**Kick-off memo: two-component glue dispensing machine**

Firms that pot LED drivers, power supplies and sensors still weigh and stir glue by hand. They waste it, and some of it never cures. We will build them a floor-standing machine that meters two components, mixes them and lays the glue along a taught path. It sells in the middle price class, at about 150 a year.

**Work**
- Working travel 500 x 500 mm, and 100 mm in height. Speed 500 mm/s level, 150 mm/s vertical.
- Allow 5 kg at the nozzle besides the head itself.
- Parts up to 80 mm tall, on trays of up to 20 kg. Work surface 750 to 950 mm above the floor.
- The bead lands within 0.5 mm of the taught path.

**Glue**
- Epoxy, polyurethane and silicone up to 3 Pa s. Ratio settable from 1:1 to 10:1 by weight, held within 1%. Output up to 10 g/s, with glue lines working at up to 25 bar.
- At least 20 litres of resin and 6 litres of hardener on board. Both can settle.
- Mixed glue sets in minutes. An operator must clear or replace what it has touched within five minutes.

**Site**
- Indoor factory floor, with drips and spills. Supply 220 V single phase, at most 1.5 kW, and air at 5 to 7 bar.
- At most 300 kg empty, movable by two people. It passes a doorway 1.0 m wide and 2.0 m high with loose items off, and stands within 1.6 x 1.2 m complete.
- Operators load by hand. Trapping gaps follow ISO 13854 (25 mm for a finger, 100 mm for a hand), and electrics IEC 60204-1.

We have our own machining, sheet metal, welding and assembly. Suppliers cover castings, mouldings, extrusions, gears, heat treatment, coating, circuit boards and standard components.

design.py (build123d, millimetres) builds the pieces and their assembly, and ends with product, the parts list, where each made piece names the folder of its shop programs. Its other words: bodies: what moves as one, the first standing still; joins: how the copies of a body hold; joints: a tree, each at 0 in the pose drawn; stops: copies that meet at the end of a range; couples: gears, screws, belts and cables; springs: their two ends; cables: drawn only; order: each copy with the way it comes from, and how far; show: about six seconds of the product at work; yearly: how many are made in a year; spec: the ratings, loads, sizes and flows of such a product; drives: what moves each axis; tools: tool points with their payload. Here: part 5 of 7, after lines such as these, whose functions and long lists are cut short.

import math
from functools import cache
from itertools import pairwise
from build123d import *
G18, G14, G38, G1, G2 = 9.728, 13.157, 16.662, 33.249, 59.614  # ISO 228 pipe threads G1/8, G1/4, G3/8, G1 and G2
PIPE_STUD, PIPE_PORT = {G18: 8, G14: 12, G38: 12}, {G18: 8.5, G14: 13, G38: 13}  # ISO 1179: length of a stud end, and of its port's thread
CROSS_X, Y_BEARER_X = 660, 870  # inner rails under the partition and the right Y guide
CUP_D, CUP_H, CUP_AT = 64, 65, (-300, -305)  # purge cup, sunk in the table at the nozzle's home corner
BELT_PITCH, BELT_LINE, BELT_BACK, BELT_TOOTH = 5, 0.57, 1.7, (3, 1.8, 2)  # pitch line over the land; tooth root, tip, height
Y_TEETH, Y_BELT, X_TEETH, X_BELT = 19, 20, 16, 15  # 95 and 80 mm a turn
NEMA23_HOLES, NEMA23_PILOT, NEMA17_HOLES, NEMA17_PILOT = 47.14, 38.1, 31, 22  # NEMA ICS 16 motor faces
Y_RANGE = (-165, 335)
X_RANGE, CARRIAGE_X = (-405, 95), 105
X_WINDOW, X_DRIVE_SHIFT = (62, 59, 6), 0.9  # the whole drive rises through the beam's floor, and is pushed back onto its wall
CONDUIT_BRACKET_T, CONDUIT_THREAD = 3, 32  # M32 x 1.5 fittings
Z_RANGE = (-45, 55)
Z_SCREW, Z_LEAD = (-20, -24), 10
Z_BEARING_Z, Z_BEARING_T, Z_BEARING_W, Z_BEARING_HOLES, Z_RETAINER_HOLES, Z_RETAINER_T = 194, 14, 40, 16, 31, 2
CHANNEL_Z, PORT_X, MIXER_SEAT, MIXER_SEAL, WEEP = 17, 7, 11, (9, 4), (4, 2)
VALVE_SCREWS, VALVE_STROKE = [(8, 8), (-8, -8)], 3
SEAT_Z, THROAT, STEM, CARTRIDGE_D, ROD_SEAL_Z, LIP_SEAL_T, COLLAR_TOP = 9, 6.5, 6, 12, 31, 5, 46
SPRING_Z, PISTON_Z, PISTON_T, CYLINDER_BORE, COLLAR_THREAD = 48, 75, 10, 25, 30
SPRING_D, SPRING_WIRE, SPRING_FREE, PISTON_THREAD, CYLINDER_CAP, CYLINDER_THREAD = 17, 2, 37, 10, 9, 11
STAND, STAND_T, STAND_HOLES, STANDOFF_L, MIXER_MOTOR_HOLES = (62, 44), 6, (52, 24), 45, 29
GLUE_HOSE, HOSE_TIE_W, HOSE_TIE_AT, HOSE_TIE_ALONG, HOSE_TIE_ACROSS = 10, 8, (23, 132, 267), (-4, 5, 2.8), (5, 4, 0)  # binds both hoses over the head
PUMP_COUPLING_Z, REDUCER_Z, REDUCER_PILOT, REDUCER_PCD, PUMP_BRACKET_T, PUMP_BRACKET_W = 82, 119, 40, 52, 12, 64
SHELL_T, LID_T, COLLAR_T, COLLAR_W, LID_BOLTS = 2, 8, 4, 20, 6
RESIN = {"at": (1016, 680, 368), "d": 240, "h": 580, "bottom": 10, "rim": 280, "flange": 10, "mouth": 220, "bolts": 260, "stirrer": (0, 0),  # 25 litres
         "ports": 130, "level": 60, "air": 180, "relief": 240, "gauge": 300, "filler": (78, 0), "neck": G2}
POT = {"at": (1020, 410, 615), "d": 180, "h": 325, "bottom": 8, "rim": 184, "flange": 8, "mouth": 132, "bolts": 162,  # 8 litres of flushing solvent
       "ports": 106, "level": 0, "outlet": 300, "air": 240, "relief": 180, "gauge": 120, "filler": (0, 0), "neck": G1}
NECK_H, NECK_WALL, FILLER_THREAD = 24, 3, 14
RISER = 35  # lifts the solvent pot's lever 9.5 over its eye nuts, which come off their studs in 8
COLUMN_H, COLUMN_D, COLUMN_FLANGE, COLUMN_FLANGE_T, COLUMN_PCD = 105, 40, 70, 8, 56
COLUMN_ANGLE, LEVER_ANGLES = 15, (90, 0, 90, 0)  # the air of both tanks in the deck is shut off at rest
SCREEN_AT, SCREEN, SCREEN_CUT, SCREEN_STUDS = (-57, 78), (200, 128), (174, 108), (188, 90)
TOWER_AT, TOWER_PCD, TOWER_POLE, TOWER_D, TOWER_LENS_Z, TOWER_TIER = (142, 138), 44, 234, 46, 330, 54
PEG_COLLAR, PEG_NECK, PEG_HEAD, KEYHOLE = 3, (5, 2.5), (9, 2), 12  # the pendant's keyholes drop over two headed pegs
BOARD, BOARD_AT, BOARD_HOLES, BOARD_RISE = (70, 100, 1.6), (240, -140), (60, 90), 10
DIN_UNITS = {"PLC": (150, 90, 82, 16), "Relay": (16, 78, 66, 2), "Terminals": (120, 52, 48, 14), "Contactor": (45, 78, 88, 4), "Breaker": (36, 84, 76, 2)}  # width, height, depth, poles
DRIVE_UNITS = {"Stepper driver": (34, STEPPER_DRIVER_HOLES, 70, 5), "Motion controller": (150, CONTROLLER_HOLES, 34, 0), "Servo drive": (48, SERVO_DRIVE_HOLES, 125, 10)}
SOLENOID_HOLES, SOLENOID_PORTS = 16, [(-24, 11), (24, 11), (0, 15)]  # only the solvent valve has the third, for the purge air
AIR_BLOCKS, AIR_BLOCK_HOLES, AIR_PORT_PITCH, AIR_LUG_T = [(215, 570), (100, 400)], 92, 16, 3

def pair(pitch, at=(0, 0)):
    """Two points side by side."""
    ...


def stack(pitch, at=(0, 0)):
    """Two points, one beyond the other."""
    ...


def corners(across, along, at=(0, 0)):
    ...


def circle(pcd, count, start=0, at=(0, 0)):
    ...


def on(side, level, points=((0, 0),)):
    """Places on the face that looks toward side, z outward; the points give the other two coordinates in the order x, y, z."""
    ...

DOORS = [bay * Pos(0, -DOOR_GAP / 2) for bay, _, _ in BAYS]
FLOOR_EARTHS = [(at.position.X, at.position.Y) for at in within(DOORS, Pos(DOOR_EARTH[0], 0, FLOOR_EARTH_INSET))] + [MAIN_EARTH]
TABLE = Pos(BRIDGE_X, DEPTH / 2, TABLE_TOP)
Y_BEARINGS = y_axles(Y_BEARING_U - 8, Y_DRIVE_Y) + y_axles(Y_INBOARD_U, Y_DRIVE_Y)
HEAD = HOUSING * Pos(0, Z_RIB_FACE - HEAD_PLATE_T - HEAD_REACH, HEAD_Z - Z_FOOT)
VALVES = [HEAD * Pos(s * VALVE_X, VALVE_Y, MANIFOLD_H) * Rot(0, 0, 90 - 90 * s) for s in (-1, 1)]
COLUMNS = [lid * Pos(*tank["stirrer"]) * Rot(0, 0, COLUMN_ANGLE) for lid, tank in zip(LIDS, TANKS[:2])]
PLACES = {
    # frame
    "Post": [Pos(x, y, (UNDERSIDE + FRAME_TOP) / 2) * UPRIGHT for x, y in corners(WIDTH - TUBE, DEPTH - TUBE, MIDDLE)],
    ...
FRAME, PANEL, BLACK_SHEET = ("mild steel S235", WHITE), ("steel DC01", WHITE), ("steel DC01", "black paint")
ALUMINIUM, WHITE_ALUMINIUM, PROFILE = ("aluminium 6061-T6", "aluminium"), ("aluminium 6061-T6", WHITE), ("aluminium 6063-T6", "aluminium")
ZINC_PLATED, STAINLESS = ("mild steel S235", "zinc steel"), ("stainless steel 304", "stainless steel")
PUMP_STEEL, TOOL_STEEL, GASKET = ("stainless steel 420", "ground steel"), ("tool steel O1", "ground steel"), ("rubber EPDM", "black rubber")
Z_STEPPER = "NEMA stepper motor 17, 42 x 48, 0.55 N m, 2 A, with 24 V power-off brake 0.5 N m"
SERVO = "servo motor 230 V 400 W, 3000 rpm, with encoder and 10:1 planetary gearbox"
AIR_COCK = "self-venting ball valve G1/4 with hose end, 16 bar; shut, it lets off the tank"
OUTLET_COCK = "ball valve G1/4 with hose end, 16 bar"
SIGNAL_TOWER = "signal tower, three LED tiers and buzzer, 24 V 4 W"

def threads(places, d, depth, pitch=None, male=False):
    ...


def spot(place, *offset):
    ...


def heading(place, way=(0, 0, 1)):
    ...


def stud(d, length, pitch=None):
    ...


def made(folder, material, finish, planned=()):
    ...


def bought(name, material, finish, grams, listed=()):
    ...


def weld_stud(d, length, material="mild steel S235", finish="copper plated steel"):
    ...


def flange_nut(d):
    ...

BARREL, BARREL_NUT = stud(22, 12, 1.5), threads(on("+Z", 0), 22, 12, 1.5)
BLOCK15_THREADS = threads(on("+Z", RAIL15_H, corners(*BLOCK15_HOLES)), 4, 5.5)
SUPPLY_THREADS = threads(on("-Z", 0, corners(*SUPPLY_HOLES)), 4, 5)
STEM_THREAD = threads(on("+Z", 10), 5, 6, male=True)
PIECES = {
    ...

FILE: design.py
    "X pulley": bought("flanged timing pulley HTD 5M, 16 teeth, 15 mm belt, bore 8", "aluminium 6061", "aluminium", 24, threads(on("+Y", 9, [(0, -14)]), 4, 5)),
    "X pulley screw": {"bought": "ISO4026 M4x5"},
    "X idler": bought("idler pulley HTD 5M, 16 teeth, on two sealed ball bearings", "aluminium 6061", "aluminium", 24),
    "X idler core": bought("idler pulley HTD 5M, 16 teeth, on two sealed ball bearings", "bearing steel", "ground steel", 10),
    "X idler screw": {"bought": "ISO7380 M6x30"},
    "X belt": bought("open timing belt HTD 5M, 15 wide, cut to 1400, steel cords", "rubber", "black rubber", 85),
    "Conduit bracket": made("conduit_bracket", *BLACK_SHEET),
    "Conduit screw": {"bought": "ISO7380 M4x10"},
    "Conduit gland": bought("gland M32 x 1.5 for 28 mm ribbed conduit", "PA6", "black plastic", 18, stud(CONDUIT_THREAD, 10, 1.5)),
    "Conduit nut": bought("lock nut M32 x 1.5", "brass", "nickel", 16, threads(on("-Z", 0), CONDUIT_THREAD, 6, 1.5)),
    "Hose post": made("hose_post", *FRAME),
    "Post screw": {"bought": "ISO7380 M4x10"},
    "Hose guide": made("hose_guide", "acetal (POM)", "#d9d9d9 plastic"),
    "Guide screw": {"bought": "ISO4762 M4x20"},
    "Hose duct": made("hose_duct", *BLACK_SHEET),
    "Duct screw": {"bought": "ISO7380 M4x8"},
    "Hose arm": made("hose_arm", *ZINC_PLATED),
    "Arm screw": {"bought": "ISO7380 M4x10"},
    "Cable tie": bought("cable tie 4.8 x 200, 220 N, as strain relief", "PA6", "black plastic", 1),
    # Z axis
    "Z back plate": made("z_back_plate", *ALUMINIUM),
    "Ear screw": {"bought": "ISO4762 M5x14"},
    "Ear pin": {"bought": "ISO2338 5x14"},
    "Hose hook": made("hose_hook", *STAINLESS),
    "Hook screw": {"bought": "ISO7380 M4x12"},
    "Z foot plate": made("z_foot_plate", *ALUMINIUM),
    "Z motor plate": made("z_motor_plate", *ALUMINIUM),
    "Z bearing block": made("z_bearing_block", *ALUMINIUM),
    "Z plate screw": {"bought": "ISO4762 M4x12"},
    "Z retainer": made("z_retainer", *STAINLESS),
    "Retainer screw": {"bought": "ISO4762 M3x8"},
    "Z bearing": {"bought": "BEARING 6900"},
    "Z bearing inner": {"bought": "BEARING 6900"},
    "Z foot bearing": {"bought": "BEARING 688"},
    "Z foot bearing inner": {"bought": "BEARING 688"},
    "Ball screw": bought("ball screw and nut 12 x 10, thread 184 long, 4 kN", "bearing steel", "bright steel", 175, threads(on("+Z", Z_BEARING_Z + 24), 10, 11, 1, male=True)),
    "Ball nut": bought("ball screw and nut 12 x 10, thread 184 long, 4 kN", "bearing steel", "grey steel", 137),
    "Ball nut screw": {"bought": "ISO4762 M4x16"},
    "Z lock nut": {"bought": "ISO4035 M10x1"},
    "Z coupling": bought("flexible shaft coupling 19 x 25, bores 8 and 5", "aluminium 6061", "aluminium", 15, threads(on("+Y", 9.5, stack(15)), 4, 7)),
    "Z coupling screw": {"bought": "ISO4026 M4x5"},
    "Z motor": bought(Z_STEPPER, "laminated steel", "aluminium", 280, threads(on("+Z", 0, corners(NEMA17_HOLES, NEMA17_HOLES)), 3, 4.5)),
    "Z rotor": bought(Z_STEPPER, "steel", "ground steel", 80),
    "Z brake": bought(Z_STEPPER, "steel", "black paint", 200),
    "Z motor screw": {"bought": "ISO4762 M3x12"},
    "Z rail": bought("profile rail and carriage 15, standard, 230 long, 11.4 kN", "bearing steel", "ground steel", 335),
    "Z block": bought("profile rail and carriage 15, standard, 230 long, 11.4 kN", "bearing steel", "ground steel", 180, BLOCK15_THREADS),
    "Z rail screw": {"bought": "ISO4762 M4x16"},
    "Z bumper": {"bought": "FOOT 10x3"},
    "Z slider": made("z_slider", *ALUMINIUM),
    "Z slider screw": {"bought": "ISO4762 M4x20"},
    "Z nut block": made("z_nut_block", *ALUMINIUM),
    "Nut block screw": {"bought": "ISO4762 M4x40"},
    "Z cover": made("z_cover", "aluminium 5052-H32", "aluminium"),
    "Z cover screw": {"bought": "ISO7380 M3x6"},
    # mixing head
    "Head plate": made("head_plate", *ALUMINIUM),
    "Head screw": {"bought": "ISO4762 M5x12"},
    "Head pin": {"bought": "ISO2338 5x14"},
    "Manifold": made("manifold", *ALUMINIUM, threads(on("-Z", 0), 24, MIXER_SEAT - 3)),
    "Steady": made("steady", *ALUMINIUM),
    "Steady screw": {"bought": "ISO4762 M5x12"},
    "Manifold screw": {"bought": "ISO4762 M5x20"},
    "Manifold pin": {"bought": "ISO2338 5x14"},
    "Channel plug": {"bought": "ISO4026 M8x8", "material": "stainless steel 304"},
    "Flush valve": bought("flushing check valve with tee, G1/8, 6 mm tube, 40 bar", "brass", "brass", 70, stud(G18, PIPE_STUD[G18])),
    "Hardener flush valve": bought("flushing check valve with elbow, G1/8, 6 mm tube, 40 bar", "stainless steel 316", "stainless steel", 45, stud(G18, PIPE_STUD[G18])),
    "Valve body": made("valve_body", "stainless steel 303", "dark grey steel", threads(on("+Z", COLLAR_TOP), COLLAR_THREAD, 7, male=True)),
    "Valve screw": {"bought": "ISO4762 M4x25"},
    "Valve ring": {"bought": "ORING 12x1.5", "material": "rubber EPDM"},
    "Valve rod": made("valve_rod", "stainless steel 303", "stainless steel", threads(on("+Z", SPRING_Z + VALVE_STROKE + 8), 4, 6.4, male=True)),
    "Rod seal": bought("spring-loaded PTFE lip seal 6 x 12 x 5, 40 bar", "PTFE", "white plastic", 1),
    "Valve cartridge": made("valve_cartridge", "brass C360", "brass"),
    "Valve spring": made("valve_spring", "stainless steel 304", "stainless steel"),
    "Valve piston": made("valve_piston", "brass C360", "brass", threads(on("-Z", SPRING_Z + VALVE_STROKE), 4, PISTON_THREAD)),
    "Piston ring": {"bought": "ORING 21x2", "material": "rubber NBR"},
    "Valve cylinder": made("valve_cylinder", "aluminium 6061-T6", "#7d0c14 anodised", threads(on("-Z", 0), COLLAR_THREAD, CYLINDER_THREAD)),
    "Air branch": bought("push-in branch fitting M5, two 6 mm tubes, 10 bar", "brass", "nickel", 14, stud(5, 4)),
    "Air fitting": bought("push-in pneumatic fitting M5, 6 mm tube, straight, 10 bar", "brass", "nickel", 11, stud(5, 4)),
    "Glue elbow": bought("compression elbow G1/8, 10 mm PTFE hose, 40 bar", "stainless steel 316", "stainless steel", 75, stud(G18, PIPE_STUD[G18])),
    "Hose tie": bought("cable tie 8 x 150", "PA6", "black plastic", 2),
    "Mixer seal": bought("spring-loaded PTFE rotary seal 6 x 9 x 4, 40 bar", "PTFE", "white plastic", 1),
    "Mixer gland plate": made("mixer_gland_plate", *ALUMINIUM),
    "Mixer bush": bought("sintered bronze bush 6 x 10 x 6", "sintered bronze", "bronze", 2),
    "Standoff": bought("hexagon standoff M4 x 45, male and female", "stainless steel 303", "stainless steel", 15, stud(4, 12) + threads(on("+Z", STANDOFF_L), 4, 8)),
    "Mixer motor plate": made("mixer_motor_plate", *ALUMINIUM),
    "Stand screw": {"bought": "ISO4762 M4x12"},
    "Mixer motor": bought("DC motor 775, 24 V 35 W, 3000 rpm, 0.1 N m", "steel", "black paint", 260, threads(on("+Z", 0, pair(MIXER_MOTOR_HOLES)), 4, 7)),
    "Mixer rotor": bought("DC motor 775, 24 V 35 W, 3000 rpm, 0.1 N m", "steel", "ground steel", 110),
    "Mixer motor screw": {"bought": "ISO4762 M4x12"},
    "Mixer coupling": bought("shaft coupling 19 x 25, bores 6 and 5", "aluminium 6061", "aluminium", 16, threads(on("+Y", 9.5, stack(15)), 4, 7)),
    "Mixer coupling screw": {"bought": "ISO4026 M4x5"},
    "Mixer shaft": made("mixer_shaft", *PUMP_STEEL),
    "Mixer tube": bought("disposable dynamic mixer, 13 mm bore, 16 elements", "PP", "#e9e9e6 plastic", 14),
    "Mixer helix": bought("disposable dynamic mixer, 13 mm bore, 16 elements", "acetal (POM)", "white plastic", 6),
    "Mixer sleeve": made("mixer_sleeve", *ALUMINIUM, threads(on("+Z", MIXER_SEAT - 4), 24, 8, male=True)),
    "Thumb screw": bought("knurled thumb screw M5 x 12", "stainless steel 303", "stainless steel", 15, stud(5, 12)),
    # metering pumps
    "Drip tray": made("drip_tray", *STAINLESS),
    "Pump base": made("pump_base", *ZINC_PLATED),
    "Pump stud": weld_stud(6, 20),
    "Pump nut": flange_nut(6),
    "Pump foot screw": {"bought": "ISO4762 M6x14"},
    "Port block": made("port_block", *ALUMINIUM),
    "Pump ring": {"bought": "ORING 12x1.5", "material": "rubber EPDM"},
    "Pump fitting": bought("compression fitting G1/4, 10 mm PTFE hose, 40 bar", "stainless steel 316", "stainless steel", 40, stud(G14, PIPE_STUD[G14])),
    "Pressure switch": bought("pressure switch G1/8, opens at 25 bar, 24 V 2 A", "stainless steel 316", "stainless steel", 70, stud(G18, 8)),
    "Bypass valve": bought("cartridge relief valve G3/8 with its seals, opens at 30 bar", "stainless steel 316", "stainless steel", 110, stud(G38, PIPE_STUD[G38])),
    "Pump rear plate": made("pump_rear_plate", *PUMP_STEEL),
    "Pump centre plate": made("pump_centre_plate", *PUMP_STEEL),
    "Pump front plate": made("pump_front_plate", *PUMP_STEEL),
    "Pump dowel": {"bought": "ISO2338 6x40"},
    "Pump bolt": {"bought": "ISO4762 M6x55"},
    "Idler pin": made("idler_pin", *PUMP_STEEL),
    "Idler gear": made("idler_gear", *TOOL_STEEL),
    "Drive gear": made("drive_gear", *TOOL_STEEL),
    "Pump shaft": made("pump_shaft", *TOOL_STEEL),
    "Pump key": bought("parallel key DIN 6885 A 4 x 4 x 10, C45", "steel", "bright steel", 1),
    "Pump seal": bought("PTFE shaft seal 12 x 22 x 7, 25 bar", "PTFE", "white plastic", 5),
    "Gland ring": {"bought": "ORING 22x1.5", "material": "rubber EPDM"},
    "Pump gland": made("pump_gland", "stainless steel 303", "stainless steel"),
    "Gland screw": {"bought": "ISO4762 M4x20"},
    "Pump coupling": bought("toothed sleeve coupling, keyed bores 12 and 14, 16 N m", "steel", "bright steel", 150, threads(on("+Y", 14, stack(32)), 4, 8)),
    "Coupling sleeve": bought("toothed sleeve coupling, keyed bores 12 and 14, 16 N m", "PA6", "#1446b4 plastic", 20),
    "Pump coupling screw": {"bought": "ISO4026 M4x5"},
    "Reducer bracket": made("reducer_bracket", *ALUMINIUM),
    "Pump servo": bought(SERVO, "aluminium", "black paint", 2100, threads(on("+Z", 0, circle(REDUCER_PCD, 4, 45)), 5, 10)),
    "Pump servo shaft": bought(SERVO, "steel", "ground steel", 600),
    "Reducer screw": {"bought": "ISO4762 M5x20"},
    "Coupling guard": made("coupling_guard", "aluminium 5052-H32", "aluminium"),
    "Guard screw": {"bought": "ISO7380 M4x8"},
    # tanks
    "Resin shell": made("resin_shell", *STAINLESS),
    "Resin bottom": made("resin_bottom", *STAINLESS),
    "Resin collar": made("resin_collar", *STAINLESS),
    "Resin flange": made("resin_flange", *STAINLESS),
    "Resin gasket": made("resin_gasket", *GASKET),
    "Resin lid": made("resin_lid", *STAINLESS),
    "Pot shell": made("pot_shell", *STAINLESS),
    "Pot bottom": made("pot_bottom", *STAINLESS),
    "Pot collar": made("pot_collar", *STAINLESS),
    "Pot flange": made("pot_flange", *STAINLESS),
    "Pot gasket": made("pot_gasket", *GASKET),
    "Hardener lid": made("hardener_lid", *STAINLESS),
    "Solvent lid": made("solvent_lid", *STAINLESS),
    "Collar stud": {"bought": "STUD M5x15"},
    "Collar nut": flange_nut(5),
    "Tank foot": bought("stainless glide 20 x 18 with M5 stud", "stainless steel 304", "stainless steel", 30, stud(5, 10)),
    "Tank foot nut": flange_nut(5),
    "Lid stud": weld_stud(8, 16, *STAINLESS),
    "Eye nut": bought("eye nut M8, DIN 582", "stainless steel 304", "stainless steel", 45, threads(on("-Z", 0), 8, 8.5)),
    "Lid nut": {"bought": "ISO4032 M8", "material": "stainless steel 304"},
    "Ball valve": bought(AIR_COCK, "stainless steel 316", "stainless steel", 110, stud(G14, LID_T)),
    "Valve lever": bought(AIR_COCK, "steel", "#123c96 plastic", 15, STEM_THREAD),
    "Outlet valve": bought(OUTLET_COCK, "stainless steel 316", "stainless steel", 110, stud(G14, LID_T)),
    "Outlet lever": bought(OUTLET_COCK, "steel", "#123c96 plastic", 15, STEM_THREAD),
    "Lever nut": {"bought": "ISO4032 M5"},
    "Riser": bought("extension nipple G1/4 x 35", *STAINLESS, 48, stud(G14, LID_T) + threads(on("+Z", RISER), G14, PIPE_PORT[G14])),
    "Relief valve": bought("relief valve G1/4, 2.5 bar", "brass", "#b01818 plastic", 45, stud(G14, LID_T)),
    "Gauge": bought("pressure gauge 40 mm, G1/4, 4 bar", "stainless steel 304", "stainless steel", 70, stud(G14, LID_T)),
    "Resin filler": bought("weld nipple G2 x 24", *STAINLESS, 100, threads(on("+Z", NECK_H), G2, FILLER_THREAD + 4, male=True)),
    "Resin filler cap": bought("filler cap G2 with PTFE liner, 10 bar", *STAINLESS, 190, threads(on("+Z", 0), G2, FILLER_THREAD)),
    "Pot filler": bought("weld nipple G1 x 24", *STAINLESS, 50, threads(on("+Z", NECK_H), G1, FILLER_THREAD + 4, male=True)),
    "Pot filler cap": bought("filler cap G1 with PTFE liner, 10 bar", *STAINLESS, 80, threads(on("+Z", 0), G1, FILLER_THREAD)),
    "Dip tube": bought("dip tube 10 x 335 with elbow G1/4 and strainer", "stainless steel 316", "stainless steel", 130, stud(G14, LID_T)),
    "Resin float": bought("float switch G1/4, 490 long, 24 V", "stainless steel 304", "stainless steel", 140, threads(on("-Z", 0), G14, 16, male=True)),
    "Pot float": bought("float switch G1/4, 250 long, 24 V", "stainless steel 304", "stainless steel", 90, threads(on("-Z", 0), G14, 16, male=True)),
    "Stirrer column": made("stirrer_column", "aluminium 6061-T6", "grey steel"),
    "Column stud": weld_stud(5, 16, *STAINLESS),
    "Column nut": flange_nut(5),
    "Column ring": {"bought": "ORING 32x2", "material": "rubber EPDM"},
    "Stirrer seal": bought("PTFE shaft seal 16 x 30 x 7, 10 bar", "PTFE", "white plastic", 8),
    "Stirrer bush": bought("sintered bronze bush 16 x 20 x 20", "sintered bronze", "bronze", 16),
    "Air motor": bought("geared air motor with throttle valve, 6 bar, 60 rpm, 2 N m", "aluminium", "#6b6b68 paint", 900, threads(on("+Z", 0, circle(COLUMN_PCD, 4)), 5, 10)),
    "Air motor rotor": bought("geared air motor with throttle valve, 6 bar, 60 rpm, 2 N m", "steel", "ground steel", 250),
    "Air motor screw": {"bought": "ISO4762 M5x16"},
    "Resin stirrer": made("resin_stirrer", *STAINLESS),
    "Hardener stirrer": made("hardener_stirrer", *STAINLESS),
    "Stirrer screw": {"bought": "ISO4026 M4x4"},
    "Resin paddle": made("resin_paddle", *STAINLESS),
    "Hardener paddle": made("hardener_paddle", *STAINLESS),
    "Paddle screw": {"bought": "ISO4762 M5x16", "material": "stainless steel 304"},
    # console, tower and pendant
    "Console hood": made("console_hood", *PANEL),
    "Console back": made("console_back", *PANEL),
    "Console cheek": made("console_cheek", *PANEL),
    "Console tie": made("console_tie", *FRAME),
    "Console screw": {"bought": "ISO4762 M6x10"},
    "Earth screw": {"bought": "ISO7380 M4x10"},
    "Earth nut": {"bought": "ISO4032 M4"},
    "Touch panel": bought("touch panel 7 inch, 24 V 8 W", "ABS", "#2e2f31 plastic", 600, threads(on("+Z", 0, corners(*SCREEN_STUDS)), 4, 8, male=True)),
    "Touch glass": bought("touch panel 7 inch, 24 V 8 W", "glass", "#66686b plastic", 40),
    "Screen nut": {"bought": "ISO4032 M4"},
    "Start button": bought("push button 22 mm, green, 1 NO, 24 V 3 A", "PA6", "#12906a plastic", 15, BARREL),
    "Selector": bought("selector switch 22 mm, two positions, 24 V 3 A", "PA6", "black plastic", 18, BARREL),
    "Stop button": bought("push button 22 mm, red, 1 NC, 24 V 3 A", "PA6", "#d8201e plastic", 15, BARREL),
    "Emergency stop": bought("emergency stop button 22 mm, 40 mm head, twist release, 2 NC, 24 V 3 A", "PA6", "#d8201e plastic", 28, BARREL),
    "Bezel": bought("front ring for 22 mm operators", "zinc", "chrome", 10),
    "Start contact": bought("push button 22 mm, green, 1 NO, 24 V 3 A", "PA6", "grey plastic", 32, BARREL_NUT),
    "Selector contact": bought("selector switch 22 mm, two positions, 24 V 3 A", "PA6", "grey plastic", 32, BARREL_NUT),
    "Stop contact": bought("push button 22 mm, red, 1 NC, 24 V 3 A", "PA6", "grey plastic", 32, BARREL_NUT),
    "Emergency contact": bought("emergency stop button 22 mm, 40 mm head, twist release, 2 NC, 24 V 3 A", "PA6", "grey plastic", 32, BARREL_NUT),
    "Tower base": bought(SIGNAL_TOWER, "ABS", "white plastic", 40, threads(on("-Z", 0, circle(TOWER_PCD, 4, 45)), 4, 10)),
    "Tower pole": bought(SIGNAL_TOWER, "aluminium", "aluminium", 70),
    "Tower body": bought(SIGNAL_TOWER, "ABS", "white plastic", 190),
    "Green lens": bought(SIGNAL_TOWER, "PC", "#089055 plastic", 20),
    "Amber lens": bought(SIGNAL_TOWER, "PC", "#f0b400 plastic", 20),
    "Red lens": bought(SIGNAL_TOWER, "PC", "#cc1016 plastic", 20),
    "Tower screw": {"bought": "ISO4762 M4x10"},
    "Pendant holder": made("pendant_holder", *PANEL),
    "Pendant peg": bought("keyhole stud M4 x 8, head 9", "steel", "zinc steel", 4, stud(4, 8)),
    "Holder nut": {"bought": "ISO4032 M4"},
    "Pendant": bought("teach pendant, 24 V 3 W", "ABS", "#b9b4ac plastic", 330),
    "Pendant display": bought("teach pendant, 24 V 3 W", "glass", "#2c2e2d plastic", 15),
    "Pendant keys": bought("teach pendant, 24 V 3 W", "ABS", "#dcdad4 plastic", 10),
    "Pendant boot": bought("teach pendant, 24 V 3 W", "PVC", "black plastic", 10),
    "Pendant socket": bought("GX16 panel socket, 8 pins, 5 A", "zinc", "nickel", 12, stud(16, 10, 1) + threads(on("+Z", 11), 16, 8, 1, male=True)),
    "Socket nut": bought("lock nut M16 x 1", "brass", "nickel", 2, threads(on("-Z", 0), 16, 3, 1)),
    "Pendant plug": bought("GX16 cable plug, 8 pins, 5 A", "zinc", "black plastic", 18, threads(on("-Z", 0), 16, 8, 1)),
    # electrics and air
    "Electrical plate": made("electrical_plate", "aluminium 5052-H32", "aluminium"),
    "Plate screw": {"bought": "ISO4762 M6x12"},
    "Plate earth screw": {"bought": "ISO7380 M4x8"},
    "DIN rail": bought("top-hat rail 35 x 7.5, 520 long", "steel", "zinc steel", 170),
    "DIN rail screw": {"bought": "ISO7380 M4x8"},
    "PLC": bought("PLC, 16 inputs, 16 outputs, 24 V 10 W, rail clip", "ABS", "#45474a plastic", 600),
    "Relay": bought("relay 24 V, two changeovers, on a socket with rail clip", "PA6", "#d98a1e plastic", 70),
    "Terminals": bought("terminal blocks, 14 poles, 24 A, the 24 V ways fused, rail clip", "PA6", "grey plastic", 180),
    "Contactor": bought("contactor 250 V 18 A, coil 24 V, rail clip", "PA6", "#55585c plastic", 350),
    "Breaker": bought("circuit breaker, 2 poles, 230 V 10 A, rail clip", "PA6", "white plastic", 220),
    "Stepper driver": bought("stepper driver 48 V, 5.6 A peak, with encoder input", "aluminium", "black paint", 280),
    "Motion controller": bought("three-axis dispensing controller, 24 V 6 W", "steel", "#8a8d90 paint", 550),
    "Servo drive": bought("servo amplifier 230 V 400 W, 8.4 A peak", "aluminium", "#33363a plastic", 950),
    "Driver screw": {"bought": "ISO4762 M4x10"},
    "Control supply": bought("enclosed power supply 24 V 200 W, 8.8 A, 215 x 115 x 30, covered terminals", "aluminium", "aluminium", 660, SUPPLY_THREADS),
    "Drive supply": bought("enclosed power supply 48 V 350 W, 7.3 A, 215 x 115 x 30, covered terminals", "aluminium", "aluminium", 760, SUPPLY_THREADS),
    "Supply screw": {"bought": "ISO7380 M4x10"},
    "Output board": made("output_board", "FR4", "green plastic"),
    "Board standoff": bought("hexagon standoff M3 x 10, male and female", "brass", "brass", 2, stud(3, 5) + threads(on("+Z", BOARD_RISE), 3, 6)),
    "Board screw": {"bought": "ISO7380 M3x6"},
    "Electrical shield": made("electrical_shield", "PC V0", "clear"),
    "Shield washer": bought("large washer 6.4 x 18 x 1.6", "steel", "zinc steel", 3),
    "Shield screw": {"bought": "ISO7380 M6x12"},
    "Solenoid valve": bought("pneumatic solenoid valve 3/2, normally shut, G1/8, 24 V DC 3 W", "aluminium", "aluminium", 140),
    "Solvent valve": bought("solenoid valve 2/2 for solvents, normally shut, G1/8, with a checked air port to its outlet, potted coil 24 V DC 3 W", "stainless steel 304", "stainless steel", 220),
    "Purge valve": bought("pneumatic solenoid valve 2/2, normally shut, G1/8, potted coil 24 V DC 3 W", "aluminium", "aluminium", 140),
    "Solenoid screw": {"bought": "ISO4762 M3x25"},
    "Solenoid nut": {"bought": "ISO4032 M3"},
    "Filter regulator": bought("air filter regulator G1/4 with gauge, 10 bar", "aluminium", "grey plastic", 320),
    "Main air block": bought("air distributor, five push-in ports, 10 bar", "aluminium", "aluminium", 90),
    "Tank air block": bought("air distributor, five push-in ports, check valves in the outlets, 10 bar", "aluminium", "aluminium", 100),
    "Air stud": {"bought": "STUD M4x10"},
    "Air stud nut": flange_nut(4),
    "Bundle stud": {"bought": "STUD M6x12"},
    "Bundle clamp": bought("rubber-lined pipe clamp 36 with M6 boss, as strain relief", "steel", "zinc steel", 60, threads(on("-Z", 0), 6, 11)),
}


# ---- Bodies and joins
def copies(*pieces, share=(0, 1)):
    """The copies' names; share = (k, n) takes the k-th of n equal sets of each piece."""
    k, n = share
    names = []
    for piece in pieces:
        count = len(PLACES[piece]) // n if piece in PLACES else 0
        names += [f"{piece}-{k * count + i + 1}" for i in range(count)] if count else [piece]
    return names


def place_of(copy):
    piece, _, number = copy.rpartition("-")
    return PLACES[piece][int(number) - 1]


A, B = (0, 2), (1, 2)  # resin and hardener; left and right
BODIES = {
    "frame": ["Post-1"],
    "bridge": copies("Y block", "Y saddle", "Saddle strip", "Y saddle screw", "Upright", "Upright screw", "Upright pin", "Beam", "End cap", "Beam screw", "Beam cover", "Cover screw", "X rail",
                     "X rail screw", "X motor bracket", "X idler bracket", "X bracket screw", "X bumper", "X idler core", "X idler screw", "Hose post", "Post screw",
                     "Hose guide", "Guide screw", "Hose duct", "Duct screw", "Hose arm", "Arm screw", "Cable tie", "X belt", "Flag-1", "Axis motor",
                     "X bearing block", "X bearing", "X bearing screw", "X stop", "X stop screw", "Beam set screw")
    + copies("Conduit bracket", "Conduit screw", "Conduit gland", "Conduit nut", share=A) + copies("Axis motor screw", share=B)
    + copies("Belt clamp", "Clamp screw", "Flag screw", share=(0, 3)) + copies("Belt clamp", "Clamp screw", "Origin switch", "Switch screw", share=(1, 3)),
    "carriage": copies("X block", "X saddle", "X saddle screw", "Flag-2", "Z back plate", "Ear screw", "Z foot plate", "Z motor plate", "Z bearing block", "Z plate screw",
                       "Z retainer", "Retainer screw", "Z bearing", "Z foot bearing", "Z motor", "Z brake", "Z motor screw", "Z rail", "Z rail screw", "Z bumper",
                       "Z cover", "Z cover screw", "Hose hook", "Hook screw", "Ear pin")
    + copies("Conduit bracket", "Conduit screw", "Conduit gland", "Conduit nut", share=B) + copies("Flag screw", share=(1, 3))
    + copies("Belt clamp", "Clamp screw", "Origin switch", "Switch screw", share=(2, 3)),
    "head": copies("Z block", "Z slider", "Z slider screw", "Z nut block", "Nut block screw", "Ball nut", "Ball nut screw", "Z flag", "Head plate", "Head screw", "Manifold",
                   "Head pin", "Manifold pin", "Steady screw", "Hardener flush valve", "Hose tie",
                   "Steady", "Manifold screw", "Channel plug", "Flush valve", "Valve body", "Valve screw", "Valve ring", "Rod seal", "Valve cartridge", "Valve spring",
                   "Valve cylinder", "Air branch", "Air fitting", "Glue elbow", "Mixer seal", "Mixer gland plate", "Mixer bush", "Standoff", "Mixer motor plate",
                   "Stand screw", "Mixer motor", "Mixer motor screw", "Mixer tube", "Mixer sleeve", "Thumb screw") + copies("Flag screw", share=(2, 3)),
    "y shaft": copies("Cross shaft", "Y bearing inner", "Y pulley", "Y pulley screw", "Y coupling", "Y coupling screw", "Y rotor"),
    "left idler": ["Y idler-1"],
    "right idler": ["Y idler-2"],
    "x pulley": copies("Axis rotor", "X pulley", "X pulley screw", "X bearing inner"),
    "x idler": ["X idler-1"],
    "z screw": copies("Ball screw", "Z bearing inner", "Z foot bearing inner", "Z lock nut", "Z coupling", "Z coupling screw", "Z rotor"),
    "mixer": copies("Mixer rotor", "Mixer coupling", "Mixer coupling screw", "Mixer shaft", "Mixer helix"),
}
STREAMS = [("A", A, 1, "Resin"), ("B", B, 2, "Hardener")]
for letter, stream, number, fluid in STREAMS:
    BODIES[f"valve {letter}"] = copies("Valve rod", "Valve piston", "Piston ring", share=stream)
    BODIES[f"pump {letter}"] = copies("Pump shaft", "Drive gear", "Pump key", "Pump coupling", "Coupling sleeve", "Pump coupling screw", "Pump servo shaft", share=stream)
    BODIES[f"idler {letter}"] = copies("Idler gear", share=stream)
    BODIES[f"stirrer {letter}"] = copies(f"{fluid} stirrer-1", f"{fluid} paddle-1", "Air motor rotor", "Stirrer screw", "Paddle screw", share=stream)
COCKS = list(zip(("resin air", "hardener air", "solvent air", "resin outlet"), copies("Ball valve", "Outlet valve"), copies("Valve lever", "Outlet lever")))
BODIES |= {name: [lever, nut] for (name, _, lever), nut in zip(COCKS, copies("Lever nut"))}


def joined(how, firsts, seconds):
    """Where the seconds are fewer, each takes an equal run of the firsts."""
    run = max(1, len(firsts) // len(seconds))
    return [[a, seconds[k // run], how] for k, a in enumerate(firsts)]


def numbered(piece, *numbers):
    return [f"{piece}-{n}" for n in numbers]


JOINS = [
    # the frame and its fixed panels are MIG welded
    *joined("weld", copies("Long rail", "Long top rail", "Rear top rail"), numbered("Post", 1, 3) * 3),
    *joined("weld", copies("Long rail", "Long top rail", "Rear top rail"), numbered("Post", 2, 4) * 3),
    *joined("weld", numbered("Side rail", 1, 3, 4, 6) * 2 + numbered("Side top rail", 1, 1), numbered("Post", 1, 2, 1, 2, 3, 4, 3, 4, 2, 4)),
    *joined("weld", numbered("Side rail", 2, 2, 5, 5, 7, 7) + ["Divider-1"], numbered("Long rail", 1, 2, 3, 4, 3, 4, 3)),
    *joined("weld", ["Deck stiffener-1"] * 2 + ["Divider-1", "Deck-1", "Deck-1", "Rear band-1"], copies("Long top rail", "Rear top rail") * 3),
    *joined("weld", copies("Mullion") * 2, numbered("Side rail", 1, 2, 3, 4, 5, 6)),
    *joined("weld", copies("Foot plate"), numbered("Long rail", 1, 1, 2, 2)),
    *joined("weld", copies("Foot plate"), copies("Post")),
    *joined("weld", copies("Gusset"), numbered("Long rail", 1, 1, 3, 3, 2, 2, 4, 4) + numbered("Side rail", 1, 1, 4, 4, 3, 3, 6, 6)),
    *joined("weld", copies("Weld pad"), numbered("Long top rail", 1, 1) + numbered("Rear top rail", 1, 1) + numbered("Side rail", 4, 4, 4, 7, 7, 7)
            + numbered("Mullion", 1, 2, 1, 2) + numbered("Post", 1, 1) + numbered("Long rail", 1, 3)),
    *joined("weld", numbered("Side rail", 4, 5), ["Electrical roof-1"]),
    *joined("weld", copies("Dry floor", "Dry floor", "Wet floor", "Wet floor", "Partition", "Left band", "Right band", "Fan panel", "Service panel"), numbered("Side rail", 1, 2, 2, 3, 5, 4, 6) + numbered("Post", 1, 2)),
    *joined("weld", copies("Front band", "Pendant band", "Rear band"), numbered("Long rail", 3, 3, 4)),
    *joined("weld", ["Deck stiffener-1", "Side top rail-1", "Left band-1"], ["Deck-1"]),
    # console and tanks are TIG welded
    *joined("weld", copies("Console cheek", "Console back", "Console tie"), ["Console hood-1"]),
    *joined("weld", copies("Console cheek", "Console tie"), ["Console back-1"]),
    *joined("weld", copies("Resin bottom", "Resin collar", "Resin flange"), ["Resin shell-1"]),
    *joined("weld", copies("Pot bottom", "Pot collar", "Pot flange"), copies("Pot shell") * 3),
    *joined("weld", copies("Resin filler", "Pot filler"), copies("Resin lid", "Hardener lid", "Solvent lid")),
    # studs are clinched into the flat sheets, or welded on through a template where a hole would show or leak; all are masked for coating
    *joined("press", copies("Floor stud"), ["Wet floor-1" if x > CROSS_X else "Dry floor-1" for x, _ in FLOOR_EARTHS]),
    *joined("press", copies("Air stud", "Bundle stud"), ["Partition-1"]), *joined("press", copies("Collar stud"), ["Deck-1"]),
    *joined("weld", copies("Door stud"), copies("Wide door", "Side door")), *joined("weld", copies("Pump stud"), ["Wet floor-1"]),
    *joined("weld", copies("Lid stud"), copies("Resin flange", "Pot flange")), *joined("weld", copies("Column stud"), copies("Resin lid", "Hardener lid")),
    *joined("magnet", [door for door in copies("Wide door", "Side door") for _ in range(4)], copies("Door magnet")),
    *joined("snap", copies("Handle"), copies("Wide door", "Side door")),
    *[["Pendant-1", peg, "rests"] for peg in copies("Pendant peg")],
    ["Touch glass-1", "Touch panel-1", "glue"],
    ["Purge cup-1", "Table-1", "rests"],
    *joined("glue", copies("Z bumper"), copies("Z foot plate", "Z motor plate")),
    *joined("glue", copies("Left drip strip", "Right drip strip", "Saddle strip"), copies("Y base", "Y saddle")),
    *joined("glue", copies("Channel plug"), ["Manifold-1"]),  # anaerobic thread sealant; the pipe threads have PTFE tape
    # medium thread locker on every thread that turns or hammers
    *[join for hub in ("Y pulley", "Y coupling", "X pulley", "Z coupling", "Mixer coupling", "Pump coupling") for join in joined("glue", copies(f"{hub} screw"), copies(hub))],
    *[join for screw in ("Stirrer screw", "Paddle screw") for join in joined("glue", copies(screw), copies("Resin stirrer", "Hardener stirrer"))],
    *joined("glue", copies("Y idler screw", "X idler screw", "Z lock nut", "Valve piston"), copies("Y idler block", "X idler bracket", "Ball screw", "Valve rod")),
    *joined("press", copies("Y bearing", "Z foot bearing", "Mixer bush", "Mixer seal", "Rod seal"), copies("Y bearing block", "Z foot plate", "Mixer gland plate", "Manifold", "Valve body")),
    *joined("press", copies("Idler pin", "Pump seal", "Stirrer bush", "Stirrer seal"), copies("Pump rear plate", "Pump gland", "Stirrer column", "Stirrer column")),
    *joined("press", copies("Pump dowel"), copies("Pump rear plate")), *joined("press", copies("Drive gear", "X bearing"), copies("Pump shaft", "X bearing block")),
    *joined("press", copies("Rail pin"), copies("Y base")), *joined("press", copies("Upright pin"), numbered("Upright", 1, 2, 1, 2, 1, 1, 2, 2)),
    *joined("press", copies("Ear pin", "Head pin", "Manifold pin"), copies("X saddle", "Z slider", "Head plate")),
    *joined("clamp", copies("Y pulley"), ["Cross shaft-1"]),
    *joined("press", copies("Y bearing inner", "Z foot bearing inner", "X bearing inner"), copies("Cross shaft") * len(Y_BEARINGS) + copies("Ball screw", "Axis rotor")),
    *joined("tie", copies("Cable tie"), ["Hose arm-1"]),
    *joined("clamp", copies("PLC", "Relay", "Terminals", "Contactor", "Breaker"), ["DIN rail-1"]),  # their own spring clips
]


# ---- Motion
def slide(name, base, body, place, axis, travel):
    return {"name": name, "type": "slide", "on": base, "moves": body, "at": spot(place), "axis": axis, "range": list(travel)}


def hinge(body, base, copy):
    return {"name": body, "type": "hinge", "on": base, "moves": body, "at": spot(place_of(copy)), "axis": heading(place_of(copy))}


JOINTS = [
    slide("y", "frame", "bridge", place_of("Y block-1"), [0, 1, 0], Y_RANGE),
    slide("x", "bridge", "carriage", place_of("X block-1"), [1, 0, 0], X_RANGE),
    slide("z", "carriage", "head", place_of("Z block-1"), [0, 0, 1], Z_RANGE),
    hinge("y shaft", "frame", "Y pulley-1"),
    hinge("left idler", "frame", "Y idler-1"),
    hinge("right idler", "frame", "Y idler-2"),
    hinge("x pulley", "bridge", "X pulley-1"),
    hinge("x idler", "bridge", "X idler-1"),
    hinge("z screw", "carriage", "Z bearing-1"),
    hinge("mixer", "head", "Mixer bush-1"),
    *[hinge(name, "frame", lever) | {"range": [-angle, 90 - angle], "holds_by": [valve, lever]} for (name, valve, lever), angle in zip(COCKS, LEVER_ANGLES)],
]
COUPLES = [
    {"follows": "y shaft", "drive": "y", "ratio": -360 / (Y_TEETH * BELT_PITCH), "between": ["Y pulley-1", "Y saddle-1"], "belt": "Y belt-1"},
    {"follows": "y shaft", "drive": "y", "ratio": -360 / (Y_TEETH * BELT_PITCH), "between": ["Y pulley-2", "Y saddle-2"], "belt": "Y belt-2"},
    {"follows": "left idler", "drive": "y shaft", "between": ["Y idler-1", "Y pulley-1"], "belt": "Y belt-1"},
    {"follows": "right idler", "drive": "y shaft", "between": ["Y idler-2", "Y pulley-2"], "belt": "Y belt-2"},
    {"follows": "x pulley", "drive": "x", "ratio": 360 / (X_TEETH * BELT_PITCH), "between": ["X pulley-1", "X saddle-1"], "belt": "X belt-1"},
    {"follows": "x idler", "drive": "x pulley", "between": ["X idler-1", "X pulley-1"], "belt": "X belt-1"},
    {"follows": "z screw", "drive": "z", "ratio": -360 / Z_LEAD, "between": ["Ball screw-1", "Ball nut-1"], "unit": True},
]
DRIVES = [  # a stepper's peak is its holding torque; half of it is left at speed
    {"joint": "y", "by": ["Y motor-1", "Y rotor-1"], "rated": 125, "peak": 150, "speed": 500},  # geared: 0.5 N m at 1260 rpm; its driver limits the peak and trips on lag
    {"joint": "x", "by": ["Axis motor-1", "Axis rotor-1"], "rated": 74, "peak": 149, "speed": 500},
    {"joint": "z", "by": ["Z motor-1", "Z rotor-1"], "rated": 150, "peak": 310, "speed": 150, "brake": True},
    {"joint": "mixer", "by": ["Mixer motor-1", "Mixer rotor-1"], "rated": 0.1, "peak": 0.3, "speed": 18000},
]
SPRINGS = []
for letter, stream, number, fluid in STREAMS:
    valve = VALVES[number - 1]
    JOINTS += [slide(f"valve {letter}", "head", f"valve {letter}", valve * Pos(0, 0, PISTON_Z), [0, 0, -1], (0, VALVE_STROKE)),
               hinge(f"pump {letter}", "frame", f"Drive gear-{number}"), hinge(f"idler {letter}", "frame", f"Idler gear-{number}"),
               hinge(f"stirrer {letter}", "frame", f"Stirrer bush-{number}")]
    COUPLES += [{"follows": f"idler {letter}", "drive": f"pump {letter}", "ratio": -1, "between": copies("Idler gear", "Drive gear", share=stream)}]
    DRIVES += [{"joint": f"valve {letter}", "by": copies("Valve cylinder", "Valve piston", share=stream), "rated": 245, "peak": 294, "speed": 60},  # at 5 and 6 bar
               {"joint": f"pump {letter}", "by": copies("Pump servo", "Pump servo shaft", share=stream), "rated": 12, "peak": 16, "speed": 1800},  # limited to the coupling's rating; the bypass opens at 1.5 N m
               {"joint": f"stirrer {letter}", "by": copies("Air motor", "Air motor rotor", share=stream), "rated": 2, "peak": 3, "speed": 360}]
    SPRINGS += [{"copy": f"Valve spring-{number}", "from": ["head", spot(valve, 0, 0, SPRING_Z)], "to": [f"valve {letter}", spot(valve, 0, 0, PISTON_Z)]}]


def bead(x, y, turns, seconds):
    """Lays a bead to x, y with the pumps running at 2:1."""
    return {"move": {"x": x, "y": y, "pump A": 360 * turns, "pump B": 180 * turns, "mixer": -1440 * turns, "stirrer A": 90 * turns, "stirrer B": 90 * turns}, "seconds": seconds}

SHOW = [
    {"move": {"z": 50}, "seconds": 0.6},
    {"move": {"x": 60, "y": -120}, "seconds": 0.6},
    {"move": {"z": -40}, "seconds": 1},
    {"move": {"valve A": VALVE_STROKE, "valve B": VALVE_STROKE}, "seconds": 0.2},
    bead(-340, -120, 3, 1.3), bead(-340, 200, 5.4, 1.1), bead(60, 200, 8.4, 1.3), bead(60, -120, 10.8, 1.1),
    {"move": {"valve A": 0, "valve B": 0}, "seconds": 0.2},
    {"move": {axis: cup - nozzle for axis, cup, nozzle in zip("xy", spot(TABLE, *CUP_AT), spot(HEAD))}, "seconds": 1.1},  # to the purge cup
    {"move": {"x": 0, "y": 0, "z": 0}, "seconds": 1},
]

# ---- Order of assembly
ABOVE, BELOW, FRONT, REAR, LEFT, RIGHT = [0, 0, 1], [0, 0, -1], [0, -1, 0], [0, 1, 0], [-1, 0, 0], [1, 0, 0]
EARTH_PIECES = ("Earth lug", "Earth stud nut")


def put(*items, way=None, own=(0, 0, 1), travel=60, share=(0, 1), then=(), **words):
    """Steps for pieces, or tuples of a unit's pieces. They come from way, or else each along its own axis; then lists the further moves outward."""
    steps = []
    for item in items:
        pieces, ways = item if isinstance(item, tuple) else (item,), {}
        if way:
            ways[tuple(way)] = copies(*pieces, share=share)
        else:
            for unit in zip(*(copies(piece, share=share) for piece in pieces)):
                ways.setdefault(tuple(heading(place_of(unit[0]), own)), []).extend(unit)
        for axis, names in ways.items():
            move = {"path": [[travel * k for k in axis], *then]} if then else {"from": list(axis), "travel": travel}
            steps.append({"put": names} | move | words)
    return steps


def rail_screws(piece, blocks, covered, shift, **words):
    """The screws under the blocks go in with these pushed aside."""
    hidden = numbered(piece, *covered)
    return put(tuple(name for name in copies(piece) if name not in hidden), **words) + put(tuple(hidden), aside=dict.fromkeys(copies(blocks), shift), **words)


def group(name, steps, way, travel, then=()):
    return [{"group": name, "steps": steps}, *put(f"@{name}", way=way, travel=travel, then=then)]


def pump_steps(s):
    gear_key, coupling_key = copies("Pump key", share=s)
    shaft = put("Pump shaft", gear_key, share=s) + put("Drive gear", own=BELOW, share=s)
    gland = put("Pump gland", share=s) + put("Pump seal", "Gland ring", own=BELOW, share=s)
    return [*put("Port block", "Pump ring", "Pump rear plate", "Idler pin", "Pump dowel", "Pump centre plate", "Idler gear", share=s),
            *group(f"pump shaft {s[0] + 1}", shaft, FRONT, 60), *put("Pump front plate", "Pump bolt", share=s, travel=80),
            *group(f"pump gland {s[0] + 1}", gland, FRONT, 60),
            *put("Gland screw", coupling_key, ("Pump coupling", "Coupling sleeve"), "Pump fitting", "Pressure switch", "Bypass valve", share=s),
            *group(f"pump drive {s[0] + 1}", put(("Pump servo", "Pump servo shaft"), share=s) + put("Reducer bracket", way=REAR, share=s) + put("Reducer screw", share=s), FRONT, 60),
            *put("Pump base", way=BELOW, share=s), *put("Pump foot screw", "Pump coupling screw", share=s),
            *put("Coupling guard", way=ABOVE, travel=80, share=s), *put("Guard screw", share=s)]


def valve_steps(s):
    return [*put("Valve body", "Rod seal", "Valve cartridge", share=s), *put("Valve rod", way=BELOW, share=s), *put("Valve spring", share=s),
            *group(f"piston {s[0] + 1}", put("Valve piston", "Piston ring", share=s), ABOVE, 40),
            *put("Valve cylinder", "Glue elbow", share=s), *put("Valve ring", way=BELOW, share=s)]


def outward(name, centre, times):
    return [round(times * (a - b)) for a, b in zip(spot(place_of(name))[:2], centre)] + [0]


def between_flanges(piece, s):
    """They come in sideways between the column's flanges."""
    return [step for name in copies(piece, share=s) for step in put(name, travel=35, then=[outward(name, spot(COLUMNS[s[0]]), 5)])]


def stirred_lid_steps(s, fluid, filler, *fittings):
    shaft = put(("Air motor", "Air motor rotor"), share=s) + put(f"{fluid} stirrer", way=BELOW) + put("Stirrer screw", share=s)
    column = put("Stirrer column", share=s) + put("Stirrer bush", "Stirrer seal", "Column ring", way=BELOW, share=s)
    return [*put(f"{fluid} lid-1", filler, "Column stud", share=s), *group(f"{fluid} column", column, ABOVE, 40), *between_flanges("Column nut", s),
            *put(*fittings, travel=350), *group(f"{fluid} stirrer", shaft, ABOVE, 720), *between_flanges("Air motor screw", s), *put(f"{fluid} paddle-1", "Paddle screw", share=s, travel=150)]


def pot_steps(s):
    return put("Pot shell", "Pot flange", share=s) + put("Pot collar", "Pot bottom", way=BELOW, share=s, travel=300) + put("Lid stud", share=(s[0] + 1, 3))


def pinned(copy, way, *then):
    """Its dowels are pressed in on the bench."""
    pins = [a for a, b, kind in JOINS if b == copy and kind == "press"]
    return group(f"pinned {copy.lower()}", [*put(copy), *put(*pins, travel=20), *then], way, 60)


def studded(sheet, way, travel=60):
    """Its studs are pressed in before it is welded to the frame."""
    studs = [a for a, b, kind in JOINS if b == f"{sheet}-1" and kind == "press"]
    return group(sheet.lower(), put(sheet) + put(tuple(studs), own=BELOW, travel=30), way, travel)


def door_steps(k):
    door = copies("Wide door", "Side door")[k]
    fitted = put(door, *[f"{piece}-{k + 1}" for piece in ("Door stud", *EARTH_PIECES)]) + put("Handle", own=BELOW, share=(k, len(DOORS)))
    return group(f"door {k + 1}", fitted, heading(DOORS[k], BELOW), 60)


FRAME_STEPS = [
    *put("Post-1"), *put(("Side rail-1", "Side rail-4"), "Post-3", way=REAR), *put("Mullion-1", way=LEFT),
    *put("Long rail", "Long top rail", "Rear top rail", way=RIGHT), *put(("Side rail-2", "Side rail-5"), "Mullion-2", "Side rail-7", way=RIGHT, travel=520),
    *put(("Post-2", "Post-4"), ("Side rail-3", "Side rail-6"), "Mullion-3", way=RIGHT), *put("Side top rail", "Deck stiffener", way=ABOVE), *put("Divider", way=FRONT),
    *studded("Partition", RIGHT, 100), *studded("Dry floor", BELOW), *studded("Wet floor", BELOW), *put("Foot plate", way=BELOW), *put("Electrical roof", travel=200),
    *put(*[tuple(copies(piece)[len(DOORS):]) for piece in EARTH_PIECES], travel=200, then=[[0, -900, 0]]),
    *put(tuple(numbered("Weld pad", *range(1, 11))), way=ABOVE, travel=150), *put(tuple(numbered("Weld pad", *range(11, 19))), way=FRONT, travel=250),
    *put("Gusset", "Fan panel", "Service panel", "Front band", "Pendant band", "Rear band", "Right band", "Left band", own=BELOW), *studded("Deck", ABOVE),
    *put("Pump stud", travel=30),
]
ELECTRICAL_STEPS = [
    *put("Electrical plate", "DIN rail", "DIN rail screw"), *put("PLC", "Relay", "Terminals", "Contactor", "Breaker", way=RIGHT, travel=540),
    *put("Control supply", "Drive supply", "Supply screw", "Stepper driver", "Motion controller", "Servo drive", "Driver screw", "Plate earth screw",
         "Board standoff", "Output board", "Board screw", travel=140),
]
CONSOLE_STEPS = [
    *put("Console hood"), *put("Console back", "Console cheek", "Console tie", way=BELOW, travel=220),
    *put("Earth screw"), *put("Earth nut", travel=40, then=[[0, -30, 0], [0, 0, -200]]),
    *put(("Tower base", "Tower pole", "Tower body", "Green lens", "Amber lens", "Red lens"), travel=40), *put("Tower screw", travel=90, then=[[0, -30, 0], [12, 0, 0], [0, 0, -200]]),
    *put(("Touch panel", "Touch glass"), "Bezel", "Start button", "Selector", "Stop button", "Emergency stop", travel=40),
    *put("Screen nut", travel=40, then=[[0, 0, -40], [0, -30, 0], [0, 0, -200]]),
    *put("Start contact", "Selector contact", "Stop contact", "Emergency contact", own=BELOW, travel=45, then=[[-90, 0, 0], [0, -25, -15], [0, 0, -200]]),
]
CROSS_SHAFT_STEPS = [
    *put("Cross shaft"),
    *[step for k, way in ((3, LEFT), (4, RIGHT)) for step in group(f"y bearing {k}", put(f"Y bearing block-{k}", (f"Y bearing-{k}", f"Y bearing inner-{k}"), way=way), way, 100)],
    *put("Y pulley", own=BELOW, travel=90), *put("Y pulley screw-2"), *put(("Y bearing", "Y bearing inner"), own=BELOW, share=A),
    *put("Y bearing block", own=LEFT, share=A), *put("Y coupling"),
]
X_DRIVE_STEPS = [
    *put(("Axis motor", "Axis rotor"), "X pulley", "X pulley screw", "X motor bracket"), *put("Axis motor screw", share=B, travel=100),
    # a sleeve presses the inner ring on through the block's bore, while the shaft's rear end stands on an anvil pin
    *group("x bearing", put("X bearing block") + put(("X bearing", "X bearing inner"), way=BELOW), ABOVE, 60),
]
BRIDGE_STEPS = [
    *put("Beam"), *put("End cap", own=LEFT), *pinned("Upright-1", BELOW), *pinned("Upright-2", BELOW), *put("Y saddle", way=BELOW), *put("Saddle strip"), *put("Beam set screw", "Beam screw", "Upright screw", travel=140),
    *put(("X rail", "X block"), way=FRONT, travel=80),
    *group("x drive", X_DRIVE_STEPS, FRONT, X_DRIVE_SHIFT, [[0, 0, -130]]), *put("X bearing screw", travel=80),
    *group("x idler", put("X idler bracket", ("X idler", "X idler core"), "X idler screw"), FRONT, 80),
    *rail_screws("X rail screw", "X block", [8], [-120, 0, 0], travel=80), *put("X bracket screw", travel=80),
    *put("X stop", "X stop screw", travel=80), *put("X bumper", travel=20), *put("Origin switch", "Switch screw", share=(1, 3), travel=80),
    *group("x saddle", put("X saddle", "Ear pin", "Flag-2") + put("Flag screw", share=(1, 3)), FRONT, 80), *put("X saddle screw"),
    {"put": ["X belt-1"], "in_place": "threaded"}, *put("Belt clamp", "Clamp screw", share=(2, 3)), *put("Beam cover", "Cover screw"),
    *put("Flag-1", "Flag screw", share=(0, 3)), *put("Conduit bracket", "Conduit screw", "Conduit gland", "Conduit nut", share=A),
    *put("Hose post", "Post screw"), *put("Hose guide", way=RIGHT), *put("Hose duct", "Hose arm", way=REAR), *put("Guide screw", "Duct screw", "Arm screw"),
]
SPINDLE_STEPS = [
    *put(("Ball screw", "Ball nut")), *put("Z nut block", travel=160), *put("Ball nut screw", travel=80),
    *put("Z bearing block", ("Z bearing-1", "Z bearing inner-1"), ("Z bearing-2", "Z bearing inner-2"), "Z lock nut", "Z retainer", "Retainer screw", "Z coupling", "Z flag"),
    *put("Flag screw", share=(2, 3)), *put(("Z foot bearing", "Z foot bearing inner"), "Z foot plate", way=BELOW),
]
Z_STEPS = [
    *put("Z back plate", way=FRONT), *put("Ear screw"), *put(("Z rail", "Z block"), way=FRONT), *put(("Z rail screw-1", "Z rail screw-4")),
    *put(("Z rail screw-2", "Z rail screw-3"), aside={"Z block-1": [0, 0, -40], "Z block-2": [0, 0, 45]}), *group("z spindle", SPINDLE_STEPS, FRONT, 80),
    *group("z motor", put("Z motor plate") + put(("Z motor", "Z rotor", "Z brake"), way=ABOVE) + put("Z motor screw") + put("Origin switch", "Switch screw", share=(2, 3)), ABOVE, 90),
    *put("Z plate screw"), *put("Z coupling screw"), *put("Z bumper", own=BELOW, travel=20), *put("Z slider", way=FRONT), *put("Z slider screw", "Nut block screw"),
    *put("Conduit bracket", "Conduit screw", "Conduit gland", "Conduit nut", share=B), *put("Hose hook", "Hook screw", way=REAR),
]
MIXER_STEPS = [
    *put(("Mixer motor", "Mixer rotor")), *put("Mixer motor plate", "Mixer motor screw", "Mixer coupling", "Mixer shaft", way=BELOW), *put("Mixer coupling screw"),
]
HEAD_STEPS = [
    *put("Manifold", "Channel plug", "Flush valve", "Hardener flush valve"), *put("Mixer seal", way=BELOW), *put("Mixer gland plate", "Mixer bush", "Standoff"),
    *group("mixer drive", MIXER_STEPS, ABOVE, 100), *put("Stand screw"),
]
UNDER_DECK, UNDER_BEAM, BY_FRONT_DOOR = [[0, 150, 0], [0, 0, 200]], [[0, -500, 0]], [[0, 0, -250], [0, -200, 0]]
ORDER = [
    *FRAME_STEPS,
    *[step for k in range(4) for step in group(f"foot {k + 1}", put(("Foot pad", "Foot stud"), "Foot nut", way=ABOVE, share=(k, 4)), BELOW, 60)],
    *put(("Castor plate", "Castor fork", "Castor wheel"), way=BELOW), *put("Castor screw", travel=110),
    *put("Door magnet", "Fan", "Fan screw", "Fan nut", "Main switch bezel", "Main switch", "Mains gland", "Gland nut", "Air inlet", "Air inlet nut", "Panel grommet",
         "Partition grommet", "Deck grommet", "Solenoid valve", "Solvent valve", "Purge valve", "Solenoid screw", "Solenoid nut", "Filter regulator", "Main air block", "Tank air block", "Air stud nut",
         "Bundle clamp", "Pendant holder", "Pendant peg", "Holder nut", "Pendant socket", "Socket nut"), *put("Main switch block", way=LEFT),
    *group("electrics", ELECTRICAL_STEPS, FRONT, 50, [[41, 0, 0], [0, -400, 0]]), *put("Plate screw", "Drip tray"),
    *group("pump A", pump_steps(A), ABOVE, 60, [[0, -520, 0]]), *group("pump B", pump_steps(B), ABOVE, 60, [[0, -520, 0]]), *put("Pump nut", travel=150, then=[[0, -520, 0]]),
    *group("left y base", put("Y base-1", "Left drip strip"), ABOVE, 200),
    *group("right y base", put("Y base-2", "Right drip strip"), ABOVE, 20, [[-350, 0, 0], [0, 0, 200]]),
    *put("Y base screw", "Rail pin", travel=200),  # the bases are shimmed level on their pads, and set apart by a gauge bar between their pins; the shims are left undrawn
    *put(("Y rail", "Y block"), way=ABOVE, travel=20, then=[[0, 16, 0], [0, 0, 200]]),
    *rail_screws("Y rail screw", "Y block", [4, 5, 15, 16], [0, 180, 0], travel=200), *put("Origin switch", "Switch screw", share=(0, 3)),
    *put("Y motor bracket", travel=45, then=UNDER_DECK), *group("cross shaft", CROSS_SHAFT_STEPS, ABOVE, 25, UNDER_DECK),
    *put("Y stop-3", travel=20, then=UNDER_DECK), *put(tuple(numbered("Y stop", 1, 2, 4)), "Y stop screw", travel=200), *put("Y buffer", travel=40, then=[[0, 0, 200]]),
    *[step for s in (A, B) for step in group(f"y idler {s[0] + 1}", put("Y idler block", share=s) + put(("Y idler", "Y idler core"), own=BELOW, share=s) + put("Y idler screw", share=s), ABOVE, 130)],
    *put("Y foot screw", travel=200),  # the cross shaft lines up its four blocks before they are tightened
    *put(("Y motor", "Y rotor"), way=RIGHT, travel=70, then=BY_FRONT_DOOR), *put("Axis motor screw", share=A, travel=170, then=BY_FRONT_DOOR), *put("Y coupling screw"),
    *group("bridge", BRIDGE_STEPS, ABOVE, 150), *put("Y saddle screw", travel=130, then=UNDER_BEAM), {"put": copies("Y belt"), "in_place": "threaded"},
    {"put": copies("Cable tie"), "in_place": "tied"},
    *[step for k in (0, 1) for step in put("Belt clamp", "Clamp screw", share=(k, 3), travel=130, then=UNDER_BEAM)],
    *put("Y pulley screw-1", travel=200),  # with the beam held square to the rails
    *put("Table bearer", "Bearer screw", "Table", "Table screw", "Guide bar", "Cross bar", "Bar screw", "Fence", "Fence screw"),
    *group("console", CONSOLE_STEPS, ABOVE, 60), *put("Console screw", then=BY_FRONT_DOOR),
    *Z_STEPS, *put("Z cover", way=FRONT, travel=80), *put("Z cover screw"),
    *put("Head pin"), *pinned("Head plate-1", FRONT, *put("Steady", way=FRONT), *put("Steady screw")), *put("Head screw"),
    *group("head", HEAD_STEPS, FRONT, 60), *put("Manifold screw", travel=130),
    *group("valve A", valve_steps(A), ABOVE, 150), *group("valve B", valve_steps(B), ABOVE, 150), *put("Valve screw", "Air branch", "Air fitting"),
    *group("mixer", put(("Mixer tube", "Mixer helix")) + put("Mixer sleeve", way=BELOW, travel=260), BELOW, 15, [[0, -150, 0]]), *put("Thumb screw"),
    {"put": ["Hose tie-1"], "in_place": "tied"},
    *group("resin tank", put("Resin shell", "Resin flange") + put("Resin collar", "Resin bottom", way=BELOW, travel=520) + put("Lid stud", share=(0, 3))
           + put(("Outlet valve", "Outlet lever"), "Lever nut-4"), ABOVE, 600),
    *group("solvent pot", pot_steps(B), ABOVE, 300), *put("Collar nut", share=B, travel=400),
    *[step for name in copies("Collar nut", share=A) for step in put(name, travel=30, then=[outward(name, RESIN["at"], 0.15), [0, 0, 400]])],
    *group("hardener tank", pot_steps(A) + put("Tank foot", "Tank foot nut"), RIGHT, 200), *put("Resin gasket", "Pot gasket"),
    *group("resin lid", stirred_lid_steps(A, "Resin", "Resin filler-1", "Gauge-1") + put("Resin float", way=BELOW, travel=30), ABOVE, 600),
    *group("hardener lid", stirred_lid_steps(B, "Hardener", "Pot filler-1", "Dip tube-1") + put("Gauge-2", travel=15, then=[[80, 50, 0]])
           + put("Pot float-1", way=BELOW, travel=30), ABOVE, 360),
    *group("solvent lid", put("Solvent lid", "Pot filler-2", "Gauge-3", "Riser") + put("Pot float-2", way=BELOW), ABOVE, 300),
    *put("Relief valve-2", travel=20, then=[[60, -90, 0]]), *put(("Ball valve-2", "Valve lever-2"), way=ABOVE, travel=12, then=[[-40, -60, 0], [0, -100, 0]]),
    *put(("Relief valve-1", "Relief valve-3"), "Dip tube-2", (*numbered("Ball valve", 1, 3), *numbered("Valve lever", 1, 3)), way=ABOVE, travel=350),
    *put("Lever nut-1", "Lever nut-2", "Lever nut-3", travel=20, then=[[0, 0, 400]]), *put("Eye nut-10", travel=8.8, then=[outward("Eye nut-10", POT["at"], 0.6), [0, 0, 300]]),
    *put(tuple(name for name in copies("Eye nut") if name != "Eye nut-10"), "Lid nut", travel=300),
    *put("Resin filler cap", "Pot filler cap", travel=50, then=[[200, 0, 0]]), *put("Purge cup", travel=100),
    *put("Electrical shield", travel=2, then=[[65, 0, 0], [0, -100, 0]]), *put("Shield washer", "Shield screw"),
    *put("Door standoff"), *[step for k in range(len(DOORS)) for step in door_steps(k)], *put("Door screw"),
    *group("pendant", put(("Pendant", "Pendant display", "Pendant keys", "Pendant boot")), ABOVE, KEYHOLE, [[0, -60, 0]]), *put("Pendant plug", "Mains plug"),
]


# ---- Hoses and cables
BLACK, GREY, RED, BLUE, MILKY, ORANGE, EARTH = (f"{colour} plastic" for colour in ("#111111", "#77797c", "#d81e1e", "#1e56c0", "#ececec", "#e8781a", "#8fb41e"))


def tip(copy, *offset):
    return spot(place_of(copy), *offset)


def pole(copy, number):
    """A terminal of a unit on the rail: counted from the left, positive above and negative below."""
    width, height, depth, poles = DIN_UNITS[copy.rpartition("-")[0]]
    return tip(copy, (abs(number) - 0.5) * width / poles - width / 2, math.copysign(height / 2, number), depth - 24)


def plug(copy, y):
    return tip(copy, 0, y, DRIVE_UNITS[copy.rpartition("-")[0]][2] + 10)


def supply(copy, y):
    return tip(copy, 99, y, 16)


def board(at):
    return tip("Output board-1", *at, BOARD[2])


def air(copy, port):
    return tip(copy, port * AIR_PORT_PITCH, 0, 34)


def port(copy, number):
    return tip(copy, *SOLENOID_PORTS[number], 34)


def coil(copy):
    return tip(copy, 56, 20, 20)


def cable(d, finish, *way):
    """Runs from corner to corner, bent at 3.5 d. A body's name carries the corners after it; after "head loop" and the like they hang in free curves."""
    points, bodies, body = [], [], "frame"
    for item in way:
        if isinstance(item, str):
            body = item
        else:
            points.append(Vector(*item))
            bodies.append(body)
    legs = [b - a for a, b in zip(points, points[1:])]
    room = [leg.length * (0.98 if k in (0, len(legs) - 1) else 0.49) for k, leg in enumerate(legs)]
    marks = [(bodies[0], points[0], legs[0])]
    for k, (before, after) in enumerate(zip(legs, legs[1:])):
        body, corner, back = bodies[k + 1], points[k + 1], min(room[k:k + 2])
        if not body.endswith("loop"):
            back = min(back, 3.5 * d * max(0.3, math.tan(math.radians(before.get_angle(after) / 2))))
        marks += [(body, corner - before.normalized() * back, before), (body, corner + after.normalized() * back, after)]
    marks.append((bodies[-1], points[-1], legs[-1]))
    return {"d": d, "finish": finish, "through": [[body.removesuffix(" loop"), [round(v, 1) for v in at], [round(v, 3) for v in leg.normalized()]] for body, at, leg in marks]}


def through_tie(side, run):
    return [tip("Hose tie-1", side * GLUE_HOSE / 2, 0, z) for z in (-run, run)]
